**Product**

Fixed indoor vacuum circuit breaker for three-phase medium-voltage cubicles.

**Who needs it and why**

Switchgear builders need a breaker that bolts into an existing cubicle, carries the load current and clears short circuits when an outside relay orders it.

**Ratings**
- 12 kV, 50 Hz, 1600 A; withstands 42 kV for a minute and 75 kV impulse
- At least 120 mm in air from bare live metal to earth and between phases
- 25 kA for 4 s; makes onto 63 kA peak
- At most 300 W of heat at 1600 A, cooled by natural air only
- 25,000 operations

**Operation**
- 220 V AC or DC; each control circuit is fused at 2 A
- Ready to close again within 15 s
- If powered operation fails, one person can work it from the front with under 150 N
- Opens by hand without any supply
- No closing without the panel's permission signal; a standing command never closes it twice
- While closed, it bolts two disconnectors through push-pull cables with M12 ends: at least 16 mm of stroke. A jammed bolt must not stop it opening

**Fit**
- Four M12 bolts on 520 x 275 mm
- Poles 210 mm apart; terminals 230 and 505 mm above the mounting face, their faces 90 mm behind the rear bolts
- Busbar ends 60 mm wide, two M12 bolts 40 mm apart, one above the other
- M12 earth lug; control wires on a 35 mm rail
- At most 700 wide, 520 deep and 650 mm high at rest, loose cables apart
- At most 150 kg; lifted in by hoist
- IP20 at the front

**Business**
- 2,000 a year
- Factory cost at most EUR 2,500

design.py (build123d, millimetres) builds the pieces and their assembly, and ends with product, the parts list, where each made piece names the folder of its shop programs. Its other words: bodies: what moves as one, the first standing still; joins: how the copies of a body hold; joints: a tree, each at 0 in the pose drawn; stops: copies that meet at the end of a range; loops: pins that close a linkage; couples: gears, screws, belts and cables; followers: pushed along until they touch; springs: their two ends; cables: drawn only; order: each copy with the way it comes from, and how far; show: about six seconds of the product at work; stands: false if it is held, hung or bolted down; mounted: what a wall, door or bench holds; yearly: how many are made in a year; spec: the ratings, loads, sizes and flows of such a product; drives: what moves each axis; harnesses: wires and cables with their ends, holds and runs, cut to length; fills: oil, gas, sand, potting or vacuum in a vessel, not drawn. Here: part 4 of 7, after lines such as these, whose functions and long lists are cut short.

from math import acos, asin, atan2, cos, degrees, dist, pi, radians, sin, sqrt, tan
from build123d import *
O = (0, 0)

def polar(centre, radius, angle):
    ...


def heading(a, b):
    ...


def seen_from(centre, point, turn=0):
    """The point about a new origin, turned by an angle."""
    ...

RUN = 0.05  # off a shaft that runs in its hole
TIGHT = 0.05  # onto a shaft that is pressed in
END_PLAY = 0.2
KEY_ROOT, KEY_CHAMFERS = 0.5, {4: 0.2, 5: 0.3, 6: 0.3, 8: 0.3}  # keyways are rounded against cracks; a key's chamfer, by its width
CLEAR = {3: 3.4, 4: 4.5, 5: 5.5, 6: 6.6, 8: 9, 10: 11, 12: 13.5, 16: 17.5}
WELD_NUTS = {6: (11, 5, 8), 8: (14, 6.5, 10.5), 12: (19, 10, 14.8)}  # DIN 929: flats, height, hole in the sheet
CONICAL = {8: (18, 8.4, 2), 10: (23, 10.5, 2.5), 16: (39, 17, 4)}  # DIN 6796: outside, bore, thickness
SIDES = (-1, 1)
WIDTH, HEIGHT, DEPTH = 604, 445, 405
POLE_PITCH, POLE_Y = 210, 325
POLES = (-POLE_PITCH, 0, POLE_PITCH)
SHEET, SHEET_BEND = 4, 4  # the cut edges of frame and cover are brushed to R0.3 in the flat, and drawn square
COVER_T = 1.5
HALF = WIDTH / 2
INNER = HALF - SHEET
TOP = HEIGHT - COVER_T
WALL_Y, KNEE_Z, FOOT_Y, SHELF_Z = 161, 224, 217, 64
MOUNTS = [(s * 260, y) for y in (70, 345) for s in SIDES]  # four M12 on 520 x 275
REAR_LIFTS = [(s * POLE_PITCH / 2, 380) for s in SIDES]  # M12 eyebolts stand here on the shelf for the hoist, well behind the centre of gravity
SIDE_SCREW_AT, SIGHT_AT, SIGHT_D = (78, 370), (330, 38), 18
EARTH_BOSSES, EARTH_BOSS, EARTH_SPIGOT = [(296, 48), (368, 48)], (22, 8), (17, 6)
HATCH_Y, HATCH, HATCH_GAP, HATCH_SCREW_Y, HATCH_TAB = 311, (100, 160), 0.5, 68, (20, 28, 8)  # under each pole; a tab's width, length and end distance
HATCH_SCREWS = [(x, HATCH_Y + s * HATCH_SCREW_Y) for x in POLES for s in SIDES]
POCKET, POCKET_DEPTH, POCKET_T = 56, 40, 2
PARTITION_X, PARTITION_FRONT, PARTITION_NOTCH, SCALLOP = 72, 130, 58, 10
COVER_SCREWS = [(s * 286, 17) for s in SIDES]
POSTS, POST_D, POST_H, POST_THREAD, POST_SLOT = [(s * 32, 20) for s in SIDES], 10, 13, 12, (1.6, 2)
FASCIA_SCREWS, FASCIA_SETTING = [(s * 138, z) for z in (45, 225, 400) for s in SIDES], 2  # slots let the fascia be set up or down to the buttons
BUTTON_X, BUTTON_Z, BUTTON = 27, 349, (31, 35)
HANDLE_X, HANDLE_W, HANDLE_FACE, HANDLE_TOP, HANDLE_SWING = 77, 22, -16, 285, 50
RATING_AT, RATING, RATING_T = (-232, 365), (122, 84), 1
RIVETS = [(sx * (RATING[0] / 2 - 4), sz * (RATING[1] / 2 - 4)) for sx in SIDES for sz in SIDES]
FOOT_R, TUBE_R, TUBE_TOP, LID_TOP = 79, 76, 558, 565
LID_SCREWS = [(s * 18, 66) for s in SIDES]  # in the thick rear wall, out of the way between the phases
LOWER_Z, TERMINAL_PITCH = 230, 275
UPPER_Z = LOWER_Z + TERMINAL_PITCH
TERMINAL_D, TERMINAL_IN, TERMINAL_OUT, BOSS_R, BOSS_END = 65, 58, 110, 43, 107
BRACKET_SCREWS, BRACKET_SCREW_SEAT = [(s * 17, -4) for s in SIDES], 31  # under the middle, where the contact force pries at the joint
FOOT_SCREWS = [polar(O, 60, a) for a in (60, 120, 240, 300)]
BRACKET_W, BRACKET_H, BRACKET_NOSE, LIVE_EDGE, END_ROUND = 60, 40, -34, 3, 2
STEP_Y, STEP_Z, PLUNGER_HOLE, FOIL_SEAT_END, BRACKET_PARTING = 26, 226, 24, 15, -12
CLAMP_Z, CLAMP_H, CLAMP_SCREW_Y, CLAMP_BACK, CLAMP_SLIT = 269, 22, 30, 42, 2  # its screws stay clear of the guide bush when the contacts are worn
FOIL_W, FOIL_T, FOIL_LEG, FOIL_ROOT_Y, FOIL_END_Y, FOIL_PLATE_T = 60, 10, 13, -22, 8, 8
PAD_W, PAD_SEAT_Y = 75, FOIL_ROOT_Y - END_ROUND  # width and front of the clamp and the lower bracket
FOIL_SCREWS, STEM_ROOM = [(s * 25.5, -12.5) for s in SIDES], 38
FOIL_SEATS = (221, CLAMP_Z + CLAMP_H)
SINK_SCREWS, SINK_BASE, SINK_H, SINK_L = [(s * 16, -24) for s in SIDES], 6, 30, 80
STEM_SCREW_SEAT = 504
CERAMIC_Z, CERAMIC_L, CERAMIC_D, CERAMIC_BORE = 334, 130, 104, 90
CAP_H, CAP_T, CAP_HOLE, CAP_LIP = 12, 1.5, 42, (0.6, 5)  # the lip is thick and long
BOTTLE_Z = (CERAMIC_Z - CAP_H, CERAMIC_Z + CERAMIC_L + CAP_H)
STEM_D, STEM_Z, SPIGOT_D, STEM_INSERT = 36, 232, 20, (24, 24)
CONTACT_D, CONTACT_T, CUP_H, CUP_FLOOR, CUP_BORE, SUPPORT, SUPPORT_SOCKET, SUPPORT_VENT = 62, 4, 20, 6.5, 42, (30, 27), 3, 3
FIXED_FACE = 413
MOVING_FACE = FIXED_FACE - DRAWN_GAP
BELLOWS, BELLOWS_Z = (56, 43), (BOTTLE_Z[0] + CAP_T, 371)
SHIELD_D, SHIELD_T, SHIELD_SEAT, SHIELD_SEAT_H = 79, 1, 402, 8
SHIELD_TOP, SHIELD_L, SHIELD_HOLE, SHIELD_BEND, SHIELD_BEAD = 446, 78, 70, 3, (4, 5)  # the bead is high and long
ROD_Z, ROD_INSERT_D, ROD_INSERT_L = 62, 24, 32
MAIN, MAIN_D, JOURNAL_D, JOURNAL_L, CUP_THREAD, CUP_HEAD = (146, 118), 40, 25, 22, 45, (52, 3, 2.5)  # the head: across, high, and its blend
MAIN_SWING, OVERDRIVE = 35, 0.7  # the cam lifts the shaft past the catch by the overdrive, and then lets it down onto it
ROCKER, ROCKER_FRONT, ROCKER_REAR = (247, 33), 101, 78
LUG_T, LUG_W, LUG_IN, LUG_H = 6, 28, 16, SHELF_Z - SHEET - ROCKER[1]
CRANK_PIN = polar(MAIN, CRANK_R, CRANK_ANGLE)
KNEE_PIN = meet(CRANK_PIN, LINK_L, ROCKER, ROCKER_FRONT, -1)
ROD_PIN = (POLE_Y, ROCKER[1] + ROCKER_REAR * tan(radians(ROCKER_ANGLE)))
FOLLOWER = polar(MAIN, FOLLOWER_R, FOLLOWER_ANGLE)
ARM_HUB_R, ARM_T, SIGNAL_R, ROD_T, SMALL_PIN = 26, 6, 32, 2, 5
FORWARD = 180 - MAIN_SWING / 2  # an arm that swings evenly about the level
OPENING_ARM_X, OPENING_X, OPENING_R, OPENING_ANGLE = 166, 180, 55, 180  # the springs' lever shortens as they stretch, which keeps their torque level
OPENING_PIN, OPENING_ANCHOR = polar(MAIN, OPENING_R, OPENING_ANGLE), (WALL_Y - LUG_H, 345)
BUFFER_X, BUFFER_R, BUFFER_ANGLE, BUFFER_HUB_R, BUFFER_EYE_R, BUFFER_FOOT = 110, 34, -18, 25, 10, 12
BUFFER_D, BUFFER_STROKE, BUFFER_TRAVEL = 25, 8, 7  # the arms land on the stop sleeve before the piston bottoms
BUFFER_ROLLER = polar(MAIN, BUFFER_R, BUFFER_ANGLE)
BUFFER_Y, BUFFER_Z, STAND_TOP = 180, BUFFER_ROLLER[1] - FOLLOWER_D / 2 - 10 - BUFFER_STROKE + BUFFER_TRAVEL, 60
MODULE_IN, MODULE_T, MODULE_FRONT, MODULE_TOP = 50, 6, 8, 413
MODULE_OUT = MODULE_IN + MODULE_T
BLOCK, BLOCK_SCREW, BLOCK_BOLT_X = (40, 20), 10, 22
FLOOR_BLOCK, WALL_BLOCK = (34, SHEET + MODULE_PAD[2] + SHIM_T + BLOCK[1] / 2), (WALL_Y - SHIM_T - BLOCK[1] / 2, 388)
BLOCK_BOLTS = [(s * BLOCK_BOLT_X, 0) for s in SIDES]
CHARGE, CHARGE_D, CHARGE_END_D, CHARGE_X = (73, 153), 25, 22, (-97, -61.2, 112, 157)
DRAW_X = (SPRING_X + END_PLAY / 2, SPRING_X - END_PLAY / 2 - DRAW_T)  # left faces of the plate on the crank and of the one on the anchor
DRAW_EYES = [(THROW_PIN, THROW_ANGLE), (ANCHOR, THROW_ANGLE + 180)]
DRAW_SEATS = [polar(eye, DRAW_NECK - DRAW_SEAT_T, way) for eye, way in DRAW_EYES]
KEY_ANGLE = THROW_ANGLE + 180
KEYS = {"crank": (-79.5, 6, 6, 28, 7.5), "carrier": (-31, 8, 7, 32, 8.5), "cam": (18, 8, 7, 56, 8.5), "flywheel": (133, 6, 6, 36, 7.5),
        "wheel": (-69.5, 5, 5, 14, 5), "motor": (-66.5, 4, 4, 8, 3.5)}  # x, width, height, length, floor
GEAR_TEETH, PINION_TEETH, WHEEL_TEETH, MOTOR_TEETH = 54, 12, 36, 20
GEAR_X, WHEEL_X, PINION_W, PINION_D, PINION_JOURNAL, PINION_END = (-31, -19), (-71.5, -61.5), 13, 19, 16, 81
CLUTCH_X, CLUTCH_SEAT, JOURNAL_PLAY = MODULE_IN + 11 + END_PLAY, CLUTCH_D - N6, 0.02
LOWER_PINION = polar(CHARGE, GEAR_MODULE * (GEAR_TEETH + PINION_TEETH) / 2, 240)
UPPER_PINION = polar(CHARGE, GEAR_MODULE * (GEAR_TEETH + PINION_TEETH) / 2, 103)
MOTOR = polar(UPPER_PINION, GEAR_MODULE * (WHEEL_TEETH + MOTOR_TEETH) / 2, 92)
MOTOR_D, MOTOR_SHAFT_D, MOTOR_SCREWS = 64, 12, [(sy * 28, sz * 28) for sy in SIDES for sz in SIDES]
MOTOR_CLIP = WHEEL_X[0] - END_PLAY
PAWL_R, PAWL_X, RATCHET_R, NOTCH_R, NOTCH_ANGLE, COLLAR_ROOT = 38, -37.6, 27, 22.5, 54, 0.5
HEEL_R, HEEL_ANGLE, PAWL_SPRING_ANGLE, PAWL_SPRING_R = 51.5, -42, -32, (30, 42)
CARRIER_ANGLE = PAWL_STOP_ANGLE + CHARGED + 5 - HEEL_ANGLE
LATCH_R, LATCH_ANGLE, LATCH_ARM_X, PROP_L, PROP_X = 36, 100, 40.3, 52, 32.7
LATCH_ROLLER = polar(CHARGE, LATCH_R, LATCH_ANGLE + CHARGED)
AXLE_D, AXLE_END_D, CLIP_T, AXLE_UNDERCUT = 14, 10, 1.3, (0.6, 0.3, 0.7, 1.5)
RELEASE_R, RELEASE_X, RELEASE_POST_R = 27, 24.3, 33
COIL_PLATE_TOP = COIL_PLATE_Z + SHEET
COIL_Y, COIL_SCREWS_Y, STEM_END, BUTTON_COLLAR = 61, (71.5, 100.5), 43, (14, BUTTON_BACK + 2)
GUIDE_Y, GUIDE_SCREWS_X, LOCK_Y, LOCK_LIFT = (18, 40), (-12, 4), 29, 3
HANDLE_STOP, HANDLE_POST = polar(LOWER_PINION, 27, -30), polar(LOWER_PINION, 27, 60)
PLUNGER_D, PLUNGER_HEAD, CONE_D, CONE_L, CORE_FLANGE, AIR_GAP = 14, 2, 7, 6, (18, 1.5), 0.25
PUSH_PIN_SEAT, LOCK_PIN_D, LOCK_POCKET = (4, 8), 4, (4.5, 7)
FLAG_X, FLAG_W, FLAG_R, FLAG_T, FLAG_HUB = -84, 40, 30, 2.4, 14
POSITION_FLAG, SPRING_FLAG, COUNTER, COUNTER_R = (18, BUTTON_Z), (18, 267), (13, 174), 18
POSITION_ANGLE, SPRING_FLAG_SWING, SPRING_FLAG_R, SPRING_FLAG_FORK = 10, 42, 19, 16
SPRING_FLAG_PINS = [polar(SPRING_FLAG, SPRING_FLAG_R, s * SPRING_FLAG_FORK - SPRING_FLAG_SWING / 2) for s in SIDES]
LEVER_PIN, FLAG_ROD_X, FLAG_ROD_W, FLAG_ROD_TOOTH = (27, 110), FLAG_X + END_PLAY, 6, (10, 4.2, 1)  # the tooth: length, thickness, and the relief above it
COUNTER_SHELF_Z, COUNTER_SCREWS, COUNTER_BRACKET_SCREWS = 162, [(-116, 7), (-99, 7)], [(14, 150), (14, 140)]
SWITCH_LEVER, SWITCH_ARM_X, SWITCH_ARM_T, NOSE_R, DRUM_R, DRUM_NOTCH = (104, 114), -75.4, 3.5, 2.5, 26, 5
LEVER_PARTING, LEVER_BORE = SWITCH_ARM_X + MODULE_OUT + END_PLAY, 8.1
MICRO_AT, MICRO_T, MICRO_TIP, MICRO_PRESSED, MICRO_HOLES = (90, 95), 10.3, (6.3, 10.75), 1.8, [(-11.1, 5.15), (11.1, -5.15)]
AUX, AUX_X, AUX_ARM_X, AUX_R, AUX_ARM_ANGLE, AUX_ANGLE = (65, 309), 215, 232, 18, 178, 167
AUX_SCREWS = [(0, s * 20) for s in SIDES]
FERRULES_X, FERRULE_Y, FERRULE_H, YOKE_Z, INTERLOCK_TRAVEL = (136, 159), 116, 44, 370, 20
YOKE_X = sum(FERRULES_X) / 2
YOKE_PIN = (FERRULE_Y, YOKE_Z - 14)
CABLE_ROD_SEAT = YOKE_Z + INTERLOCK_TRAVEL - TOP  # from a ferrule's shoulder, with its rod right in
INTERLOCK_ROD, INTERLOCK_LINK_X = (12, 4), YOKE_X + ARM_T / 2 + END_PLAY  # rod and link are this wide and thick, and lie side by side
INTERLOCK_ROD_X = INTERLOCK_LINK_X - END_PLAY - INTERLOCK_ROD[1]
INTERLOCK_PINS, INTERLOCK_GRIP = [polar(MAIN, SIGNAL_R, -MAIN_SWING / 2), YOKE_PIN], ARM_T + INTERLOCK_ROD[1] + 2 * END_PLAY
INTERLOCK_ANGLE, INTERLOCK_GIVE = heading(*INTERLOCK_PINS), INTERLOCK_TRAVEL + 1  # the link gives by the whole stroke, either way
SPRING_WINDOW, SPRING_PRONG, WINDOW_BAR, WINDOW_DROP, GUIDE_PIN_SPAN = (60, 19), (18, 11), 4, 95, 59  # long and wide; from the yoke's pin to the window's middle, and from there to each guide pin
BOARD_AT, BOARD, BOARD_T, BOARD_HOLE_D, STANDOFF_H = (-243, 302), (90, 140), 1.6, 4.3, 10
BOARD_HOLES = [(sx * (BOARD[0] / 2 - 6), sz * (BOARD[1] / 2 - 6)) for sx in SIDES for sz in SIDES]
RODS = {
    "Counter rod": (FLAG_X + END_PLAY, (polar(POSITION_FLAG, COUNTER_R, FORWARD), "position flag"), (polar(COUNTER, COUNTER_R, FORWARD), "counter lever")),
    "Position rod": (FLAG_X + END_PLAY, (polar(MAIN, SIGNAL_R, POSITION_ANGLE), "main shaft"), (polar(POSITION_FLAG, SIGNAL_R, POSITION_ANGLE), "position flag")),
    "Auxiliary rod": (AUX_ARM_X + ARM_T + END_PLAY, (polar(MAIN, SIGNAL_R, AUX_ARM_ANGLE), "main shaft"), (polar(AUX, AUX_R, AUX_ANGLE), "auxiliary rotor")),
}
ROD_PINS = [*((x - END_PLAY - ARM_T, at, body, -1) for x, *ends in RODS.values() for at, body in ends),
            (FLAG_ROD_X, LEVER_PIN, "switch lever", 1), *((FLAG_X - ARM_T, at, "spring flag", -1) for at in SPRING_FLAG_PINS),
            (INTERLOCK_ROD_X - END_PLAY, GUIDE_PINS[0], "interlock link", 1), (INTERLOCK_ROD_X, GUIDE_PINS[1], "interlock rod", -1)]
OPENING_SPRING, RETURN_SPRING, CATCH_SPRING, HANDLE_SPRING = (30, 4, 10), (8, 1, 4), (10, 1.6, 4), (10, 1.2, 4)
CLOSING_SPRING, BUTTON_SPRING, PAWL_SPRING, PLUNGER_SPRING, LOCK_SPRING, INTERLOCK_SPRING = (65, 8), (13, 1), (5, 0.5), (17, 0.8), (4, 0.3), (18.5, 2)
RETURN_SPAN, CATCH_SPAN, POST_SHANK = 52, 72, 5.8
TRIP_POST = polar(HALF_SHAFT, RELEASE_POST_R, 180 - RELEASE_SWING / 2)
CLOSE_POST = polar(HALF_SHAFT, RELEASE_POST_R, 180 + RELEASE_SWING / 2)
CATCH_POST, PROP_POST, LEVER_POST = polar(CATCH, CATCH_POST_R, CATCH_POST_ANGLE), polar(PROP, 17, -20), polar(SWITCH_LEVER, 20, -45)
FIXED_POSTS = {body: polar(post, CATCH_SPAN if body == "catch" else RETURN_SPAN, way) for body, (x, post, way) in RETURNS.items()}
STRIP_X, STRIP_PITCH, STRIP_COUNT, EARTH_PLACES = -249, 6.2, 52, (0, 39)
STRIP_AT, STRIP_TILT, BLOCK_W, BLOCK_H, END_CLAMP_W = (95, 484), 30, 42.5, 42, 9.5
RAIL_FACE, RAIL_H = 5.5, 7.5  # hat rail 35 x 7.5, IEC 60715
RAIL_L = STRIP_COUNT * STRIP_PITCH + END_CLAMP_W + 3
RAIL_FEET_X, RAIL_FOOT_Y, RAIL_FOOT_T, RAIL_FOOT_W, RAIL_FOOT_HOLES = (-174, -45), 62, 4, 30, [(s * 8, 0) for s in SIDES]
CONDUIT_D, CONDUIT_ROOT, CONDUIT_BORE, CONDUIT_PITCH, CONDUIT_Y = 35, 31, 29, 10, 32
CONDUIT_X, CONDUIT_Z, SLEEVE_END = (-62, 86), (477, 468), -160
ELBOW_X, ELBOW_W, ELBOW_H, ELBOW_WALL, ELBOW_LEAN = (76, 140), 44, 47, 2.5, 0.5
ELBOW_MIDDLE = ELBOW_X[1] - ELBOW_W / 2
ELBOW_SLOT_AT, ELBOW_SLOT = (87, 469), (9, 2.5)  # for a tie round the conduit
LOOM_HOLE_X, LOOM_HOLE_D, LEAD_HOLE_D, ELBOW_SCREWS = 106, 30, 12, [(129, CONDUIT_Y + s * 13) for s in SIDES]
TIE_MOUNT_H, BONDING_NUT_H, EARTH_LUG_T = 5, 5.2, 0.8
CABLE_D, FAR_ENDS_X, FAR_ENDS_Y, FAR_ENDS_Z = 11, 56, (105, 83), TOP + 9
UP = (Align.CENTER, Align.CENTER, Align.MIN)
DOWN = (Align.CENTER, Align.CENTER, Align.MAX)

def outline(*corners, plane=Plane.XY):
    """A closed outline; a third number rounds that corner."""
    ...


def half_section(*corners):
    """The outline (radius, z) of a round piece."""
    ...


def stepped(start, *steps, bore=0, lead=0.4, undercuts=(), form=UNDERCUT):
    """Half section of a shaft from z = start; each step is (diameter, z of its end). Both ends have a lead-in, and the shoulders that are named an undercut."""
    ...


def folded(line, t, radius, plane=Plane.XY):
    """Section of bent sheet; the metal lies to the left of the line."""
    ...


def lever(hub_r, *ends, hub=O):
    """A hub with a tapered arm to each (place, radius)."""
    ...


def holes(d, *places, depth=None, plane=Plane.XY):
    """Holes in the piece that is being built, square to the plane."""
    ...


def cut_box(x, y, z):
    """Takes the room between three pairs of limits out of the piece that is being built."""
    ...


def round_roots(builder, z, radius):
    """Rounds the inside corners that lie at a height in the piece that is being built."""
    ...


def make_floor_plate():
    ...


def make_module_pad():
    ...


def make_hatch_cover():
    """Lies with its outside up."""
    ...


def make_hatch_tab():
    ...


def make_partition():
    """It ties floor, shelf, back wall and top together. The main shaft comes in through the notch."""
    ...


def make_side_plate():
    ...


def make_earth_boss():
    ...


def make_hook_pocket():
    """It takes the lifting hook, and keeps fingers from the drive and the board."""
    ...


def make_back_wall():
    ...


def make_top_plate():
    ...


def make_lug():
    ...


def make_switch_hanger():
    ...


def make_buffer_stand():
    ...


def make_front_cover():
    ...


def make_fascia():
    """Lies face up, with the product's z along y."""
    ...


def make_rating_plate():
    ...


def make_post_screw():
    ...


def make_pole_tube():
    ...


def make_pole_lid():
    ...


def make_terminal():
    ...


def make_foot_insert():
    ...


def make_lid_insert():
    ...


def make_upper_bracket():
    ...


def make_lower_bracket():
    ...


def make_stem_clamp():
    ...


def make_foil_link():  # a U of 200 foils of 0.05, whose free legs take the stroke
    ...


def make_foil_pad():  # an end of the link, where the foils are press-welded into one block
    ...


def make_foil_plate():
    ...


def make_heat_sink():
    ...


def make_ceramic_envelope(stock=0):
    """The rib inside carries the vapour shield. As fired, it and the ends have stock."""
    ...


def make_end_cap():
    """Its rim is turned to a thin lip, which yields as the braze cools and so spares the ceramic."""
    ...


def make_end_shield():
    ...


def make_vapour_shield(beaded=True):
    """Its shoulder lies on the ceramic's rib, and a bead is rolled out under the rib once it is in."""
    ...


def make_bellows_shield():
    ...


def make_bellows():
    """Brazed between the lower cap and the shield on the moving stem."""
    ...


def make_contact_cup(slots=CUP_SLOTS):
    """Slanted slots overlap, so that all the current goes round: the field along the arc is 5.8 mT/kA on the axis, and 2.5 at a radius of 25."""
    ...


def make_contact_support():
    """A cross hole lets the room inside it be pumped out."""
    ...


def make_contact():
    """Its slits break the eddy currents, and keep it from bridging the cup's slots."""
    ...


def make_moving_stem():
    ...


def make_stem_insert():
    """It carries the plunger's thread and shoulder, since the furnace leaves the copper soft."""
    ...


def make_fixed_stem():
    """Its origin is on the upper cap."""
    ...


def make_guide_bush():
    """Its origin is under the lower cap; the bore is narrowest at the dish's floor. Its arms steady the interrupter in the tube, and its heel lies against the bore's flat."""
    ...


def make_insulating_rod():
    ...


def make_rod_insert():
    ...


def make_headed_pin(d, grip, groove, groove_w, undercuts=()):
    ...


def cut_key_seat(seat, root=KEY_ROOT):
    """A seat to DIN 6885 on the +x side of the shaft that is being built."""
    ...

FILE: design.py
def make_interlock_bar(middle):
    """One spring lies in the windows of two such bars, and is squeezed whichever way they slide. So a barred bolt bends nothing, and a pinched one can't hold back a trip."""
    (wide, thick), (long, high), (prong, prong_w) = INTERLOCK_ROD, SPRING_WINDOW, SPRING_PRONG
    end = (middle + GUIDE_PIN_SPAN, 0)
    with BuildPart() as bar:
        with BuildSketch():
            add(lever(wide / 2, (end, wide / 2)))
            with Locations((middle, 0)):
                RectangleRounded(long + 3 * WINDOW_BAR, high + 2 * WINDOW_BAR, 2 * WINDOW_BAR)
                Rectangle(long, high, mode=Mode.SUBTRACT)
            with Locations(*[(middle + s * (long - prong + prong_w) / 2, 0) for s in SIDES]):  # prongs keep the spring in, and straight
                SlotOverall(prong + prong_w, prong_w)
            with Locations((middle - GUIDE_PIN_SPAN, 0)):
                SlotCenterToCenter(2 * INTERLOCK_GIVE, SMALL_PIN + 0.15, mode=Mode.SUBTRACT)
        extrude(amount=thick)
        holes(SMALL_PIN + 0.15, O, end)
    return bar.part


def make_interlock_rod():
    return make_interlock_bar(dist(*INTERLOCK_PINS) - WINDOW_DROP)


def make_interlock_link():
    return make_interlock_bar(WINDOW_DROP)


def make_interlock_pin():
    return make_headed_pin(SMALL_PIN, INTERLOCK_GRIP, 4, 0.75)


def make_flag(swing, pins):
    """A drum with two fields, one swing apart."""
    edges, lean = (180 - max(swing, 0) - 19, 180 - min(swing, 0) + 19), 0.4
    with BuildPart() as flag:
        revolve(half_section((5, 0), (FLAG_R, 0), (FLAG_R - lean, -FLAG_W), (FLAG_R - 2.1, -FLAG_W), (FLAG_R - 2.1 - lean, -FLAG_T, 0.6), (5, -FLAG_T)), Axis.Z)
        for side, angle in zip(SIDES, edges):
            split(bisect_by=Plane(O, z_dir=(*polar(O, FLAG_W, angle - side * 90), lean)))
        extrude(lever(6, *[(at, 5) for at in pins]), -FLAG_T)
        Cone(6.4, 6.6, FLAG_HUB, align=DOWN)
        Cone(4.18, 4.05, FLAG_HUB, align=DOWN, mode=Mode.SUBTRACT)
        with Locations(*pins):
            Cone(4.5, 4.6, ARM_T, align=DOWN)
            Cone(2.61, 2.55, ARM_T, align=DOWN, mode=Mode.SUBTRACT)
        round_roots(flag, -FLAG_T, 0.4)
    return flag.part


def make_position_flag():
    return make_flag(MAIN_SWING, [polar(O, SIGNAL_R, POSITION_ANGLE), polar(O, COUNTER_R, FORWARD)])


def make_spring_flag():
    return make_flag(SPRING_FLAG_SWING, [seen_from(SPRING_FLAG, at) for at in SPRING_FLAG_PINS])


FLAG_CLIP = FLAG_HUB + END_PLAY - FLAG_X - MODULE_OUT


def make_flag_stud():
    with BuildPart() as stud:
        revolve(stepped(-MODULE_T, (8 + TIGHT, 0), (12, -FLAG_X - MODULE_OUT - END_PLAY), (8 - RUN, FLAG_CLIP), (6, FLAG_CLIP + 0.75), (8 - RUN, FLAG_CLIP + 2.2)), Axis.Z)
    return stud.part


def make_switch_lever(reamed=True):
    """Its nose rides on the crank's drum, and its paddle holds the three microswitches down until the spring is charged; then its long arm flips the flag."""
    nose, post, pin = (seen_from(SWITCH_LEVER, at) for at in (polar(CHARGE, DRUM_R + NOSE_R, 270), LEVER_POST, LEVER_PIN))
    u, v = seen_from(SWITCH_LEVER, (MICRO_AT[0] - MICRO_TIP[0], MICRO_AT[1] + MICRO_TIP[1] - MICRO_PRESSED))
    parting = Plane.XY.offset(LEVER_PARTING)
    with BuildPart() as arm:
        with BuildSketch(parting):
            add(outline((0, 4), (-14, 0), (nose[0] + 5, 0, 2), (nose[0] + NOSE_R, nose[1]), (nose[0] - NOSE_R, nose[1]), (nose[0] - NOSE_R, 0, 2), (pin[0], 0), (pin[0], -8), (-16, -8), (0, -2)))
            with Locations(pin):
                Circle(5.5)
            with Locations(nose):
                Circle(NOSE_R)
            add(lever(6, (post, 5.5)))
        extrude(amount=-SWITCH_ARM_T)
        for end in (0, 2 * END_PLAY - 30):  # hub and paddle
            with BuildSketch(parting, mode=Mode.PRIVATE) as root:
                Circle(6.8)
                add(outline((u - 4, v), (u + 4, v), (0, -4), (0, -1), (u + 4, v + 3), (u - 4, v + 3)))
            extrude(root.sketch.face() if end > LEVER_PARTING else -root.sketch.face(), abs(end - LEVER_PARTING), taper=0.6)
            revolve(half_section((0, LEVER_PARTING), (3.7, LEVER_PARTING), (3.9, end), (0, end)), Axis.Z, mode=Mode.SUBTRACT)
        with Locations((*post, LEVER_PARTING), (*pin, LEVER_PARTING)):
            Cone(4.9, 5, ARM_T, align=DOWN)
            Cone(2.3, 2.2, ARM_T, align=DOWN, mode=Mode.SUBTRACT)
        if reamed:
            holes(LEVER_BORE, O)
            holes(SMALL_PIN, post, pin)
    return arm.part


def yoke_casting():
    drop = YOKE_PIN[1] - YOKE_Z
    with BuildPart() as casting:
        Box(36, 14, ARM_T, align=UP)
        fillet(casting.edges().filter_by(Axis.Z), 3)
        extrude(outline((-7, 0), (-7, drop - 6, 5), (7, drop - 6, 5), (7, 0), plane=Plane.YZ), ARM_T / 2, both=True)
    return casting.part


def make_counter_bracket():
    with BuildPart() as bracket:
        extrude(folded([(0, -28), (0, 0), (-66, 0)], ROD_T, ROD_T, Plane.XZ.offset(6)), -26)
        holes(CLEAR[3], *[(x + MODULE_OUT, y) for x, y in COUNTER_SCREWS])
        holes(CLEAR[4], *[(y, z - COUNTER_SHELF_Z) for y, z in COUNTER_BRACKET_SCREWS], plane=Plane.YZ)
    return bracket.part


def make_interlock_yoke():
    with BuildPart() as yoke:
        add(yoke_casting())
        holes(CLEAR[6], *[(x - YOKE_X, 0) for x in FERRULES_X])
        holes(SMALL_PIN, (0, YOKE_PIN[1] - YOKE_Z), plane=Plane.YZ)
    return yoke.part


def make_control_board():
    with BuildPart() as board:
        Box(*BOARD, BOARD_T, align=UP)
        holes(BOARD_HOLE_D, *BOARD_HOLES)
    return board.part


# ================================================================ springs
def make_ring(outside, inside, length):
    with BuildPart() as ring:
        Cylinder(outside / 2, length, align=UP)
        holes(inside, O)
    return ring.part


def make_pulling_spring(spring, span):
    """From the middle of one hook's wire to the other's, over pins that stand a span apart."""
    outside, wire, neck = spring
    return make_ring(outside, outside - 2 * wire, span + neck + wire)


def make_pressing_spring(spring, length):
    outside, wire = spring
    return make_ring(outside, outside - 2 * wire, length)


def make_closing_spring():  # 1100 N at rest, 2350 N charged: 86 J
    return make_pressing_spring(CLOSING_SPRING, dist(*DRAW_SEATS))


def make_opening_spring():  # 300 N open, 440 N closed
    return make_pulling_spring(OPENING_SPRING, dist(OPENING_PIN, OPENING_ANCHOR))


def make_return_spring():
    return make_pulling_spring(RETURN_SPRING, RETURN_SPAN)


def make_catch_spring():  # 60 N open, 39 N latched
    return make_pulling_spring(CATCH_SPRING, CATCH_SPAN)


def make_handle_spring():
    return make_pulling_spring(HANDLE_SPRING, RETURN_SPAN)


def make_button_spring():
    return make_pressing_spring(BUTTON_SPRING, GUIDE_Y[0] - BUTTON_COLLAR[1])


def make_pawl_spring():
    return make_pressing_spring(PAWL_SPRING, PAWL_SPRING_R[1] - PAWL_SPRING_R[0])


def make_plunger_spring():
    return make_pressing_spring(PLUNGER_SPRING, COIL_Y - STEM_END - PLUNGER_HEAD)


def make_interlock_spring():  # 80 N as fitted, 136 N against a bolt that can't move
    return make_pressing_spring(INTERLOCK_SPRING, SPRING_WINDOW[0])


def make_lock_spring():
    return make_pressing_spring(LOCK_SPRING, LOCK_LIFT + LOCK_POCKET[1])


# ================================================================ terminal strip and conduit
def on_strip(across_rail, over_rail):
    """(y, z) of a point of the tilted strip."""
    return polar(polar(STRIP_AT, across_rail, STRIP_TILT), over_rail, STRIP_TILT + 90)


def make_rail_foot():
    knee, end = (seen_from((RAIL_FOOT_Y, TOP), on_strip(u, RAIL_FACE - RAIL_H - RAIL_FOOT_T)) for u in (-16, 15))
    with BuildPart() as foot:
        extrude(folded([(-8, 0), (knee[0], 0), knee, end], RAIL_FOOT_T, RAIL_FOOT_T, Plane.YZ), RAIL_FOOT_W / 2, both=True)
        holes(CLEAR[4], *RAIL_FOOT_HOLES)
        holes(4, O, depth=8, plane=Plane((0, *seen_from((RAIL_FOOT_Y, TOP), STRIP_AT)), z_dir=(0, *polar(O, 1, STRIP_TILT + 90))))
    return foot.part


def make_hat_rail():
    """35 x 7.5 to IEC 60715."""
    lip, back = RAIL_FACE - 1, RAIL_FACE - RAIL_H
    with BuildPart() as rail:
        extrude(folded([(-17.5, lip), (-13.5, lip), (-13.5, back), (13.5, back), (13.5, lip), (17.5, lip)], 1, 0.8, Plane.YZ), RAIL_L)
        holes(CLEAR[4], *[(x - STRIP_X, 0) for x in RAIL_FEET_X])
    return rail.part


def make_rail_block(width, right_half):
    """A block with a foot for the hat rail."""
    half = [(17.6, RAIL_FACE), (17.6, RAIL_FACE - 1.2), (16, RAIL_FACE - 1.2), (16, 0), *right_half]
    with BuildPart() as block:
        extrude(outline(*half, *[(-u, v) for u, v in half[::-1]], plane=Plane.YZ), width)
    return block.part


WIRE_ENTRY = 20


def make_rail_terminal():
    side, middle = BLOCK_W / 2, STRIP_PITCH / 2
    with BuildPart() as terminal:
        add(make_rail_block(STRIP_PITCH, [(side, 0), (side, 27), (16, 30), (15, BLOCK_H), (5, BLOCK_H), (4, BLOCK_H - 2)]))
        holes(4, *[(middle, s * 10, BLOCK_H) for s in SIDES], depth=10)
        for s in SIDES:
            cut_box((middle - 2.2, middle + 2.2), (s * 13, s * side), (WIRE_ENTRY - 3.5, WIRE_ENTRY + 3.5))
    return terminal.part


def make_end_clamp():
    with BuildPart() as clamp:
        add(make_rail_block(END_CLAMP_W, [(25, 0), (25, 9), (17, 24), (16, 35)]))
        holes(5, *[(END_CLAMP_W / 2, s * 10, 35) for s in SIDES], depth=8)
    return clamp.part


def make_conduit():
    (left, right), (high, low) = CONDUIT_X, CONDUIT_Z
    with BuildLine(Plane.XZ) as path:
        FilletPolyline((0, 0), (-20, 0), (-62, high - low), (left - right, high - low), radius=60)
    line = path.wire()
    with BuildPart() as conduit:
        with BuildSketch(Plane.YZ):
            Circle(CONDUIT_ROOT / 2)
        sweep(path=line)
        with Locations(*[line.location_at((4 + k * CONDUIT_PITCH) / line.length) for k in range(14)]):
            Torus(CONDUIT_D / 2 - 3.5, 3.5)
        with BuildSketch(Plane.YZ):
            Circle(CONDUIT_BORE / 2)
        sweep(path=line, mode=Mode.SUBTRACT)
    return conduit.part


def make_conduit_sleeve():
    length, r = CONDUIT_X[0] + 11 - SLEEVE_END, CONDUIT_D / 2
    with BuildPart() as sleeve:
        revolve(half_section((CONDUIT_ROOT / 2, 0), (r - 0.5, 0), (r + 0.5, 18, 40), (r - 0.5, 36, 40), (r + 0.8, 58, 40), (r - 0.3, 80, 40), (r + 0.5, 96, 40), (r, length), (CONDUIT_ROOT / 2, length)), Axis.Z)
    return sleeve.part


def elbow_hood(inset):
    """An arch that ends in a quarter ball, over the middle of its round end."""
    r, high, straight = ELBOW_W / 2 - inset, ELBOW_H - inset, ELBOW_MIDDLE - ELBOW_X[0] - inset
    with BuildPart() as hood:
        revolve(Rot(0, 0, -90) * half_section((0, 0), (r, 0), (r - ELBOW_LEAN, high, r - 2), (0, high)), Axis.Z, 180)
        extrude(outline((-r, 0), (r, 0), (r - ELBOW_LEAN, high, r - 2), (ELBOW_LEAN - r, high, r - 2), plane=Plane.YZ), -straight)
        split(bisect_by=Plane((-straight, 0, 0), z_dir=(high, 0, -ELBOW_LEAN)))
        fillet(hood.faces().sort_by(Axis.X)[0].edges().sort_by(Axis.Z)[1:], 0.7 if inset else 2)
    return hood.part


def elbow_slot(side):
    with BuildPart() as slot:
        with BuildSketch(Plane.XZ), Locations((ELBOW_SLOT_AT[0] - ELBOW_MIDDLE, ELBOW_SLOT_AT[1] - TOP)):
            RectangleRounded(*ELBOW_SLOT, 0.5)
        extrude(amount=-2 * side * ELBOW_W)
    return slot.part


def make_conduit_elbow():
    screws = [(x - ELBOW_MIDDLE, y - CONDUIT_Y) for x, y in ELBOW_SCREWS]
    with BuildPart() as channel:  # open on one side, so that its core is strong
        Cone(3.3, 3.7, ELBOW_H - 5, align=UP)
        with BuildSketch():
            Circle(1.5)
            Rectangle(5, 2, align=(Align.MAX, Align.CENTER))
        extrude(amount=ELBOW_H - 5, taper=0.55, mode=Mode.SUBTRACT)
    with BuildPart() as room:
        add(elbow_hood(ELBOW_WALL))
        with Locations(*[Location(at, heading(O, at)) for at in screws]):
            add(channel.part, mode=Mode.SUBTRACT)
    with BuildPart() as elbow:
        add(elbow_hood(0))
        add(room.part, mode=Mode.SUBTRACT)
        holes(CONDUIT_ROOT, (0, CONDUIT_Z[1] - TOP), depth=5, plane=Plane.YZ.offset(ELBOW_X[0] - ELBOW_MIDDLE))
        add([elbow_slot(s) for s in SIDES], mode=Mode.SUBTRACT)
    return elbow.part


# ================================================================ bought units
def make_motor_case():
    with BuildPart() as case:
        with BuildSketch():
            RectangleRounded(70, 70, 7)
        extrude(amount=44)
        revolve(stepped(44, (MOTOR_D, 118), (MOTOR_D - 4, 132), lead=1), Axis.Z)
        holes(MOTOR_SHAFT_D + RUN, O, depth=20)
        holes(5, *MOTOR_SCREWS, depth=14)
    return case.part


def make_motor_shaft():
    seat = MOTOR_SHAFT_D - JOURNAL_PLAY
    with BuildPart() as shaft:
        revolve(stepped(MOTOR_CLIP - 3.5, (seat, MOTOR_CLIP - 1.15), (9, MOTOR_CLIP), (seat, WHEEL_X[1]), (15, -MODULE_OUT - 1), (MOTOR_SHAFT_D, 20 - MODULE_IN), lead=0), Axis.Z)
        cut_key_seat("motor", 0.16)
    return shaft.part


def make_microswitch_body():
    with BuildPart() as body:
        with BuildSketch():
            RectangleRounded(27.8, 15.9, 1)
        extrude(amount=MICRO_T)
        holes(3.1, *MICRO_HOLES)
        holes(3.4, (MICRO_TIP[0], MICRO_T / 2), depth=6, plane=Plane.XZ.offset(-7.95))
        with Locations((-9, -11.45, MICRO_T / 2)):
            Box(0.5, 9, 4.8)
        with Locations(*[(17.4, y, MICRO_T / 2) for y in (4.5, -1.5)]):
            Box(9, 0.5, 4.8)
    return body.part


def make_microswitch_plunger():
    with BuildPart() as plunger:
        with Locations(Location((*MICRO_TIP, MICRO_T / 2), (90, 0, 0))):
            Cylinder(1.6, 6, align=UP)
        fillet(plunger.edges().group_by(Axis.Y)[-1], 1)
    return plunger.part


def make_counter_body():
    """Its origin is on the lever's axis, at the flags' face."""
    low = COUNTER_SHELF_Z - COUNTER[1]
    with BuildPart() as body:
        extrude(outline((-38, -25), (-2, -25), (-2, -23.5), (-8.5, -23.5), (-8.5, 8), (-38, 8)), low, both=True)
        cut_box((-29, -7), (-25, -24.4), (-4, 4))
        holes(4.1, O, depth=20, plane=Plane.YZ)
        holes(3, *[(x - FLAG_X, y - COUNTER[0], low) for x, y in COUNTER_SCREWS], depth=7)
    return body.part


def make_counter_lever():
    with BuildPart() as arm:
        extrude(lever(5, ((COUNTER_R, 0), 4.5)), -ARM_T)
        Cylinder(2, 20, align=DOWN)
        holes(SMALL_PIN, (COUNTER_R, 0))
    return arm.part


AUX_DECKS, AUX_DECK = 8, 10


def make_auxiliary_switch():
    length = AUX_DECKS * AUX_DECK + 16
    with BuildPart() as switch:
        Box(44, 50, length, align=DOWN)
        with Locations((0, 0, 0), (0, 0, 8 - length)):
            Box(56, 58, 8, align=DOWN)
        with Locations(*[(0, s * 12, -8 - (k + 0.5) * AUX_DECK) for k in range(AUX_DECKS) for s in SIDES]):  # screw terminals
            Box(54, 10, 7)
        holes(10.1, O, depth=40)
        holes(5, *AUX_SCREWS, depth=10)
    return switch.part


def make_auxiliary_rotor():
    with BuildPart() as rotor:
        revolve(stepped(-40, (10, AUX_ARM_X - AUX_X), lead=0), Axis.Z)
        extrude(Plane.XY.offset(AUX_ARM_X - AUX_X) * lever(9, ((AUX_R, 0), 6)), ARM_T)
        holes(SMALL_PIN, (AUX_R, 0))
    return rotor.part


def make_buffer_body():
    with BuildPart() as body:
        revolve(stepped(-79, (22, -71), (BUFFER_D, -3), (22, 0), lead=0), Axis.Z)
        holes(8.2, O, depth=BUFFER_STROKE + 12.6)
    return body.part


def make_buffer_rod():
    with BuildPart() as rod:
        revolve(stepped(-12.6, (8, BUFFER_STROKE + 3), (15, BUFFER_STROKE + 10), lead=1), Axis.Z)
    return rod.part


def make_grommet(hole):
    flange = round(1.18 * hole)
    with BuildPart() as grommet:
        revolve(stepped(-2, (flange, 0), (hole, SHEET), (flange, SHEET + 2), bore=hole - 4, lead=0.8), Axis.Z)
    return grommet.part

def make_tie_mount():
    with BuildPart() as mount:
        Box(25, 25, 1.5, align=UP)
        Box(11, 11, TIE_MOUNT_H, align=UP)
        cut_box((-2.5, 2.5), (-6, 6), (1.5, 3.5))
    return mount.part


def make_cable_ferrule():
    with BuildPart() as ferrule:
        revolve(stepped(-14, (12, 0), (14, FERRULE_H)), Axis.Z)
        extrude(hexagon(18), 4)
        holes(6.1, (0, 0, -14), depth=FERRULE_H + 10)
    return ferrule.part


def make_cable_rod():
    with BuildPart() as rod:
        revolve(stepped(CABLE_ROD_SEAT - 5, (6, FERRULE_H - 6)), Axis.Z)
    return rod.part


# ================================================================ standard parts
def hexagon(flats):
    with BuildSketch() as sketch:
        RegularPolygon(flats / 2, 6, major_radius=False)
    return sketch.sketch


def make_cap_screw(d, length):
    head, key = {3: (5.5, 2.5), 4: (7, 3), 5: (8.5, 4), 6: (10, 5), 8: (13, 6), 10: (16, 8), 16: (24, 14)}[d]
    with BuildPart() as screw:
        revolve(stepped(-length, (d, 0), (head, d)), Axis.Z)
        extrude(Plane.XY.offset(d) * hexagon(key), -0.55 * d, mode=Mode.SUBTRACT)
    return screw.part


def make_button_screw(d, length):
    with BuildPart() as screw:
        revolve(half_section((0, -length), (d / 2, -length), (d / 2, 0), (0.875 * d, 0), (0.875 * d, 0.08 * d), (0.7 * d, 0.42 * d, 0.4 * d), (0.35 * d, 0.55 * d), (0, 0.55 * d)), Axis.Z)
        extrude(Plane.XY.offset(0.55 * d) * hexagon(0.6 * d), -0.35 * d, mode=Mode.SUBTRACT)
    return screw.part


def make_countersunk_screw(d, length):
    with BuildPart() as screw:
        revolve(half_section((0, -length), (d / 2, -length), (d / 2, -0.62 * d), (1.12 * d, 0), (0, 0)), Axis.Z)
        extrude(hexagon(0.625 * d), -0.45 * d, mode=Mode.SUBTRACT)
    return screw.part


def make_tapping_screw(length):
    with BuildPart() as screw:
        revolve(half_section((0, -length), (0.35, -length), (1.75, 2.8 - length), (1.75, 0), (3.3, 0), (3.3, 2.9, 1.4), (0, 2.9)), Axis.Z)
    return screw.part


def make_bolt(d, length, flats, head):
    with BuildPart() as bolt:
        extrude(hexagon(flats), head)
        Cylinder(d / 2, length, align=DOWN)
    return bolt.part


def make_nut(d, flats, height):
    with BuildPart() as nut:
        extrude(hexagon(flats), height)
        holes(d, O)
    return nut.part


def make_weld_nut(d):
    return make_nut(d, *WELD_NUTS[d][:2])


def make_ring_nut():
    with BuildPart() as nut:
        revolve(stepped(0, (65, 10), bore=CUP_THREAD, lead=1), Axis.Z)
        with PolarLocations(32.5, 4):
            Box(5, 6, 10, align=UP, mode=Mode.SUBTRACT)
    return nut.part


def make_standoff():
    with BuildPart() as standoff:
        add(make_bolt(4, SHEET, 7, STANDOFF_H))
        holes(4, (0, 0, STANDOFF_H), depth=8)
    return standoff.part


def make_grooved_pin(d, length):
    """Drawn over its ridges."""
    with BuildPart() as pin:
        revolve(stepped(0, (d + TIGHT, length), lead=d / 10), Axis.Z)
    return pin.part


def make_clip(groove):
    outside, t = {4: (9, 0.7), 6: (12, 0.7), 9: (18.5, 1.1), 12: (23, CLIP_T), 19: (37, 1.75)}[groove]
    with BuildPart() as clip:
        add(make_ring(outside, groove, t))
        cut_box((0, outside), (-0.42 * groove, 0.42 * groove), (0, t))
    return clip.part


def make_flanged_bush(bore, outside, length, flange):
    wall = round((outside - bore) / 2)
    with BuildPart() as bush:
        revolve(stepped(wall - length, (outside, 0), (flange, wall), bore=bore, lead=0.3), Axis.Z)
    return bush.part


def make_shoulder_screw():
    with BuildPart() as screw:
        revolve(stepped(-11, (6, 0), (8, 30), (13, 35.5)), Axis.Z)
        extrude(Plane.XY.offset(35.5) * hexagon(4), -3.3, mode=Mode.SUBTRACT)
    return screw.part


def make_rivet():
    grip = RATING_T + COVER_T
    with BuildPart() as rivet:
        revolve(half_section((0, -grip - 3.2), (1.7, -grip - 3.2), (2.3, -grip), (1.6, -grip), (1.6, 0), (3.35, 0), (3.35, 0.45), (2, 1.3, 1), (0, 1.3)), Axis.Z)
    return rivet.part


def make_key(seat):
    _, width, height, length, _ = KEYS[seat]
    with BuildPart() as key:
        with BuildSketch():
            SlotOverall(length, width)
        extrude(amount=height)
        chamfer(key.edges().filter_by(Axis.Z, reverse=True), KEY_CHAMFERS[width])
    return key.part


# ================================================================ placing
def across(x, at, angle=0, way=1):
    """A piece of the drive: its z along the product's x (or against it), its x at an angle in the drive's plane."""
    return Plane((x, *at), (0, *polar(O, 1, angle)), (way, 0, 0)).location


def facing(x, y, z, way=-1):
    """Its z toward the front (-1) or the rear (1)."""
    return Plane((x, y, z), (1, 0, 0), (0, way, 0)).location


def upright(x, y, z, way=1):
    return Plane((x, y, z), (1, 0, 0), (0, 0, way)).location


def in_poles(z, way=1, places=(O,)):
    return [upright(x + u, POLE_Y + v, z, way) for x in POLES for u, v in places]


def on_washers(d, places):
    return [place * Pos(0, 0, CONICAL[d][2]) for place in places]


def on_rail(x, over=0):
    return Pos(x, *on_strip(0, over)) * Rot(STRIP_TILT, 0, 0)


def hooked(x, a, b, spring):
    way = heading(a, b)
    return Plane((x, *polar(a, -(spring[1] + spring[2]) / 2, way)), (0, *polar(O, 1, way + 90)), (0, *polar(O, 1, way))).location


def along(x, at, angle):
    """Its z at an angle in the drive's plane."""
    return Plane((x, *at), (1, 0, 0), (0, *polar(O, 1, angle))).location


def key_seat(seat, shaft=CHARGE, angle=KEY_ANGLE):
    x, *_, floor = KEYS[seat]
    return Plane((x, *polar(shaft, floor, angle)), (1, 0, 0), (0, *polar(O, 1, angle))).location


def rod_place(name):
    x, (start, *_), (end, *_) = RODS[name]
    return across(x, start, heading(start, end))


def in_mesh(driver, teeth, angle, centre, own_teeth):
    """The angle of a gear whose teeth fall between those of another."""
    way = heading(driver, centre)
    return way + 180 + (180 + (way - angle) * teeth) / own_teeth


LOWER_MESH, UPPER_MESH = (in_mesh(CHARGE, GEAR_TEETH, CARRIER_ANGLE, at, PINION_TEETH) for at in (LOWER_PINION, UPPER_PINION))
MOTOR_MESH = in_mesh(UPPER_PINION, WHEEL_TEETH, UPPER_MESH, MOTOR, MOTOR_TEETH)
BRACKET_JOINTS = [facing(x + u, POLE_Y + TERMINAL_IN + BRACKET_SCREW_SEAT, z + v, 1) for x in POLES for z in (LOWER_Z, UPPER_Z) for u, v in BRACKET_SCREWS]
FOIL_JOINTS = in_poles(FOIL_SEATS[0], -1, FOIL_SCREWS) + in_poles(FOIL_SEATS[1], 1, FOIL_SCREWS)
CLAMP_JOINTS = [across(x + PAD_W / 2, (POLE_Y + CLAMP_SCREW_Y, CLAMP_Z + CLAMP_H / 2)) for x in POLES]
FLOOR_BOLTS = [Pos(x, FLOOR_BLOCK[0], FLOOR_BLOCK[1] + BLOCK[1] / 2) for x, _ in BLOCK_BOLTS]
LINKAGE_PINS = [(x, at) for at in (CRANK_PIN, KNEE_PIN, ROD_PIN) for x in POLES] + [(0, FOLLOWER), (BUFFER_X, BUFFER_ROLLER)]
SIGNAL_ARMS = [*((x, at) for x, at, body, _ in ROD_PINS if body == "main shaft"), (INTERLOCK_ROD_X - END_PLAY - ARM_T, INTERLOCK_PINS[0])]
INTERLOCK_JOINTS = [across(INTERLOCK_LINK_X, INTERLOCK_PINS[0], way=-1), across(YOKE_X - ARM_T / 2, YOKE_PIN)]
INTERLOCK_SPRING_X = INTERLOCK_LINK_X - END_PLAY / 2
CLOSING_ROLLER = across(LATCH_ARM_X, LATCH_ROLLER, way=-1)
SPRING_POSTS = [
    across(-RELEASE_X - ARM_T, TRIP_POST, way=-1), across(RELEASE_X + ARM_T, CLOSE_POST), across(HANDLE_X - ARM_T / 2, HANDLE_POST, way=-1), across(SWITCH_ARM_X, LEVER_POST),
    across(-MODULE_IN, FIXED_POSTS["half shaft"]), across(MODULE_IN, FIXED_POSTS["closing pawl"], way=-1), across(MODULE_IN, FIXED_POSTS["catch"], way=-1),
    across(MODULE_OUT, FIXED_POSTS["handle"]), across(-MODULE_OUT, FIXED_POSTS["switch lever"], way=-1), across(MODULE_IN, FIXED_POSTS["interlock pawl"], way=-1)]
DRAW_PLATES = [across(x, *eye) for x, eye in zip(DRAW_X, DRAW_EYES)]
RELEASES = [facing(s * BUTTON_X, COIL_Y, BUTTON_Z, 1) for s in SIDES]
LOCK_MAGNET = Pos(BUTTON_X, LOCK_Y, COIL_PLATE_TOP)
MICROSWITCHES = [across(-MODULE_OUT - k * MICRO_T, MICRO_AT, 180, -1) for k in range(3)]
SETTING_POINT = across(-MODULE_IN, (MICRO_AT[0] - MICRO_HOLES[1][0], MICRO_AT[1] + MICRO_HOLES[1][1]))
CABLE_ENDS = [upright(x, FERRULE_Y, TOP) for x in FERRULES_X] + [across(FAR_ENDS_X, (y, FAR_ENDS_Z)) for y in FAR_ENDS_Y]
PAWL_SPRING_ENDS = [(PAWL_X + ARM_T / 2, *polar(CHARGE, r, CARRIER_ANGLE + PAWL_SPRING_ANGLE)) for r in PAWL_SPRING_R]
EARTH_POINT = across(-HALF - EARTH_BOSS[1], EARTH_BOSSES[1], way=-1)

if __name__ == "__main__":

    def each(piece, places):
        return [place * piece for place in places]

    assembly = Compound(children=[
        Location() * make_floor_plate(),  # Floor plate-1
        *each(make_side_plate(), [across(x, O) for x in (-HALF, INNER)]),  # Side plate
        Location() * make_back_wall(),  # Back wall-1
        Pos(0, 0, TOP) * make_top_plate(),  # Top plate-1
        *each(make_partition(), [across(x, O) for x in (-PARTITION_X - SHEET, PARTITION_X)]),  # Partition
        *each(make_lug(), [across(x + s * LUG_IN, ROCKER, 90, s) for x in POLES for s in SIDES] + [across(s * OPENING_ARM_X, OPENING_ANCHOR, 0, s) for s in SIDES]),  # Lug
        across(AUX_X, AUX) * make_switch_hanger(),  # Switch hanger-1
        Pos(BUFFER_X, BUFFER_Y, SHEET) * make_buffer_stand(),  # Buffer stand-1
        Pos(0, FLOOR_BLOCK[0], SHEET) * make_module_pad(),  # Module pad-1
        *each(make_weld_nut(12), [Pos(*at, SHEET) for at in MOUNTS] + [upright(*at, SHELF_Z - SHEET, -1) for at in REAR_LIFTS]),  # Weld nut
        *each(make_weld_nut(8), [facing(x, COVER_T + SHEET, z, 1) for x, z in COVER_SCREWS]),  # Cover nut
        *each(make_weld_nut(6), [upright(*at, TOP - SHEET, -1) for at in POSTS]),  # Post nut
        *each(make_hatch_tab(), [Location((x, y, SHEET), heading((x, HATCH_Y), (x, y))) for x, y in HATCH_SCREWS]),  # Hatch tab
        *each(make_hatch_cover(), [upright(x, HATCH_Y, SHEET, -1) for x in POLES]),  # Hatch cover
        *each(make_countersunk_screw(6, 10), [upright(*at, 0, -1) for at in HATCH_SCREWS]),  # Hatch screw
        *each(make_hook_pocket(), [across(s * (INNER - POCKET_DEPTH), (WALL_Y - POCKET, TOP - SHEET - POCKET), 90 * (s < 0), s) for s in SIDES]),  # Hook pocket
        *each(make_earth_boss(), [across(s * HALF, at, way=s) for s in SIDES for at in EARTH_BOSSES]),  # Earth boss
        EARTH_POINT * make_ring(24, 13, 2.5),  # Earth washer-1
        EARTH_POINT * Pos(0, 0, 2.5) * make_bolt(12, 25, 18, 7.5),  # Earth bolt-1
        across(HALF, SIDE_SCREW_AT) * make_ring(12, 6.4, 1.6),  # Bonding washer-1
        across(HALF + 1.6, SIDE_SCREW_AT) * make_cap_screw(6, 20),  # Bonding screw-1
        *each(make_nut(6, 10, BONDING_NUT_H), [across(INNER - stack, SIDE_SCREW_AT, way=-1) for stack in (0, BONDING_NUT_H + EARTH_LUG_T)]),  # Bonding nut

        Location() * make_front_cover(),  # Front cover-1
        facing(0, 0, 0) * make_fascia(),  # Fascia-1
        *each(make_tapping_screw(9.5), [facing(x, COVER_T, z, 1) for x, z in FASCIA_SCREWS]),  # Fascia screw
        facing(RATING_AT[0], 0, RATING_AT[1]) * make_rating_plate(),  # Rating plate-1
        *each(make_rivet(), [facing(RATING_AT[0] + u, -RATING_T, RATING_AT[1] + v) for u, v in RIVETS]),  # Plate rivet
        *each(make_ring(16, 8.4, 1.6), [facing(x, 0, z) for x, z in COVER_SCREWS]),  # Cover washer
        *each(make_button_screw(8, 16), [facing(x, -1.6, z) for x, z in COVER_SCREWS]),  # Cover screw
        *each(make_post_screw(), [Pos(*at, HEIGHT) for at in POSTS]),  # Post screw

        *each(make_pole_tube(), in_poles(SHELF_Z)),  # Pole tube
        *each(make_foot_insert(), in_poles(SHELF_Z, 1, FOOT_SCREWS)),  # Foot insert
        *each(make_ring(20, 10.5, 2), in_poles(SHELF_Z - SHEET, -1, FOOT_SCREWS)),  # Foot washer
        *each(make_cap_screw(10, 20), in_poles(SHELF_Z - SHEET - 2, -1, FOOT_SCREWS)),  # Foot screw
        *each(make_pole_lid(), in_poles(TUBE_TOP)),  # Pole lid
        *each(make_lid_insert(), in_poles(TUBE_TOP, -1, LID_SCREWS)),  # Lid insert
        *each(make_countersunk_screw(4, 16), in_poles(LID_TOP, 1, LID_SCREWS)),  # Lid screw
        *each(make_terminal(), [facing(x, POLE_Y + TERMINAL_IN, z, 1) for x in POLES for z in (LOWER_Z, UPPER_Z)]),  # Terminal
        *each(make_ring(*CONICAL[10]), BRACKET_JOINTS),  # Bracket washer
        *each(make_cap_screw(10, 50), on_washers(10, BRACKET_JOINTS)),  # Bracket screw
        *each(make_upper_bracket(), in_poles(UPPER_Z)),  # Upper bracket
        *each(make_ring(*CONICAL[16]), in_poles(STEM_SCREW_SEAT)),  # Stem washer
        *each(make_cap_screw(16, 60), on_washers(16, in_poles(STEM_SCREW_SEAT))),  # Stem screw
        *each(make_heat_sink(), in_poles(UPPER_Z + BRACKET_H / 2)),  # Heat sink
        *each(make_cap_screw(6, 16), in_poles(UPPER_Z + BRACKET_H / 2 + SINK_BASE, 1, SINK_SCREWS)),  # Sink screw
        *each(make_lower_bracket(), in_poles(LOWER_Z)),  # Lower bracket
        *each(make_foil_link(), in_poles(STEP_Z)),  # Foil link
        *each(make_foil_pad(), in_poles(STEP_Z) + in_poles(CLAMP_Z - FOIL_T)),  # Foil pad
        *each(make_foil_plate(), in_poles(STEP_Z + FOIL_T) + in_poles(CLAMP_Z - FOIL_T - FOIL_PLATE_T)),  # Foil plate
        *each(make_ring(*CONICAL[8]), FOIL_JOINTS),  # Foil washer
        *each(make_cap_screw(8, 25), on_washers(8, FOIL_JOINTS[:6])),  # Foil screw
        *each(make_cap_screw(8, 45), on_washers(8, FOIL_JOINTS[6:])),  # Upper foil screw
        *each(make_stem_clamp(), in_poles(CLAMP_Z)),  # Stem clamp
        *each(make_ring(*CONICAL[10]), CLAMP_JOINTS),  # Clamp washer
        *each(make_cap_screw(10, 70), on_washers(10, CLAMP_JOINTS)),  # Clamp screw
        *each(make_ceramic_envelope(), in_poles(CERAMIC_Z)),  # Ceramic envelope
        *each(make_end_cap(), in_poles(BOTTLE_Z[0]) + in_poles(BOTTLE_Z[1], -1)),  # End cap
        *each(make_end_shield(), in_poles(BOTTLE_Z[0] + CAP_T) + in_poles(BOTTLE_Z[1] - CAP_T, -1)),  # End shield
        *each(make_ring(56, 48, 0.5), in_poles(BOTTLE_Z[1] - CAP_T, -1)),  # Getter
        *each(make_vapour_shield(), in_poles(SHIELD_TOP, -1)),  # Vapour shield
        *each(make_bellows(), in_poles(BELLOWS_Z[0])),  # Bellows
        *each(make_bellows_shield(), in_poles(BELLOWS_Z[1] + SHIELD_T, -1)),  # Bellows shield
        *each(make_moving_stem(), in_poles(STEM_Z)),  # Moving stem
        *each(make_stem_insert(), in_poles(STEM_Z)),  # Stem insert
        *each(make_fixed_stem(), in_poles(BOTTLE_Z[1])),  # Fixed stem
        *each(make_contact_cup(), in_poles(MOVING_FACE - CONTACT_T - CUP_H) + in_poles(FIXED_FACE + CONTACT_T + CUP_H, -1)),  # Contact cup
        *each(make_contact_support(), in_poles(MOVING_FACE - CONTACT_T, -1) + in_poles(FIXED_FACE + CONTACT_T)),  # Contact support
        *each(make_contact(), in_poles(MOVING_FACE - CONTACT_T) + in_poles(FIXED_FACE + CONTACT_T, -1)),  # Contact
        *each(make_guide_bush(), in_poles(BOTTLE_Z[0])),  # Guide bush
        *each(make_insulating_rod(), in_poles(ROD_Z)),  # Insulating rod
        *each(make_rod_insert(), in_poles(ROD_Z)),  # Rod insert
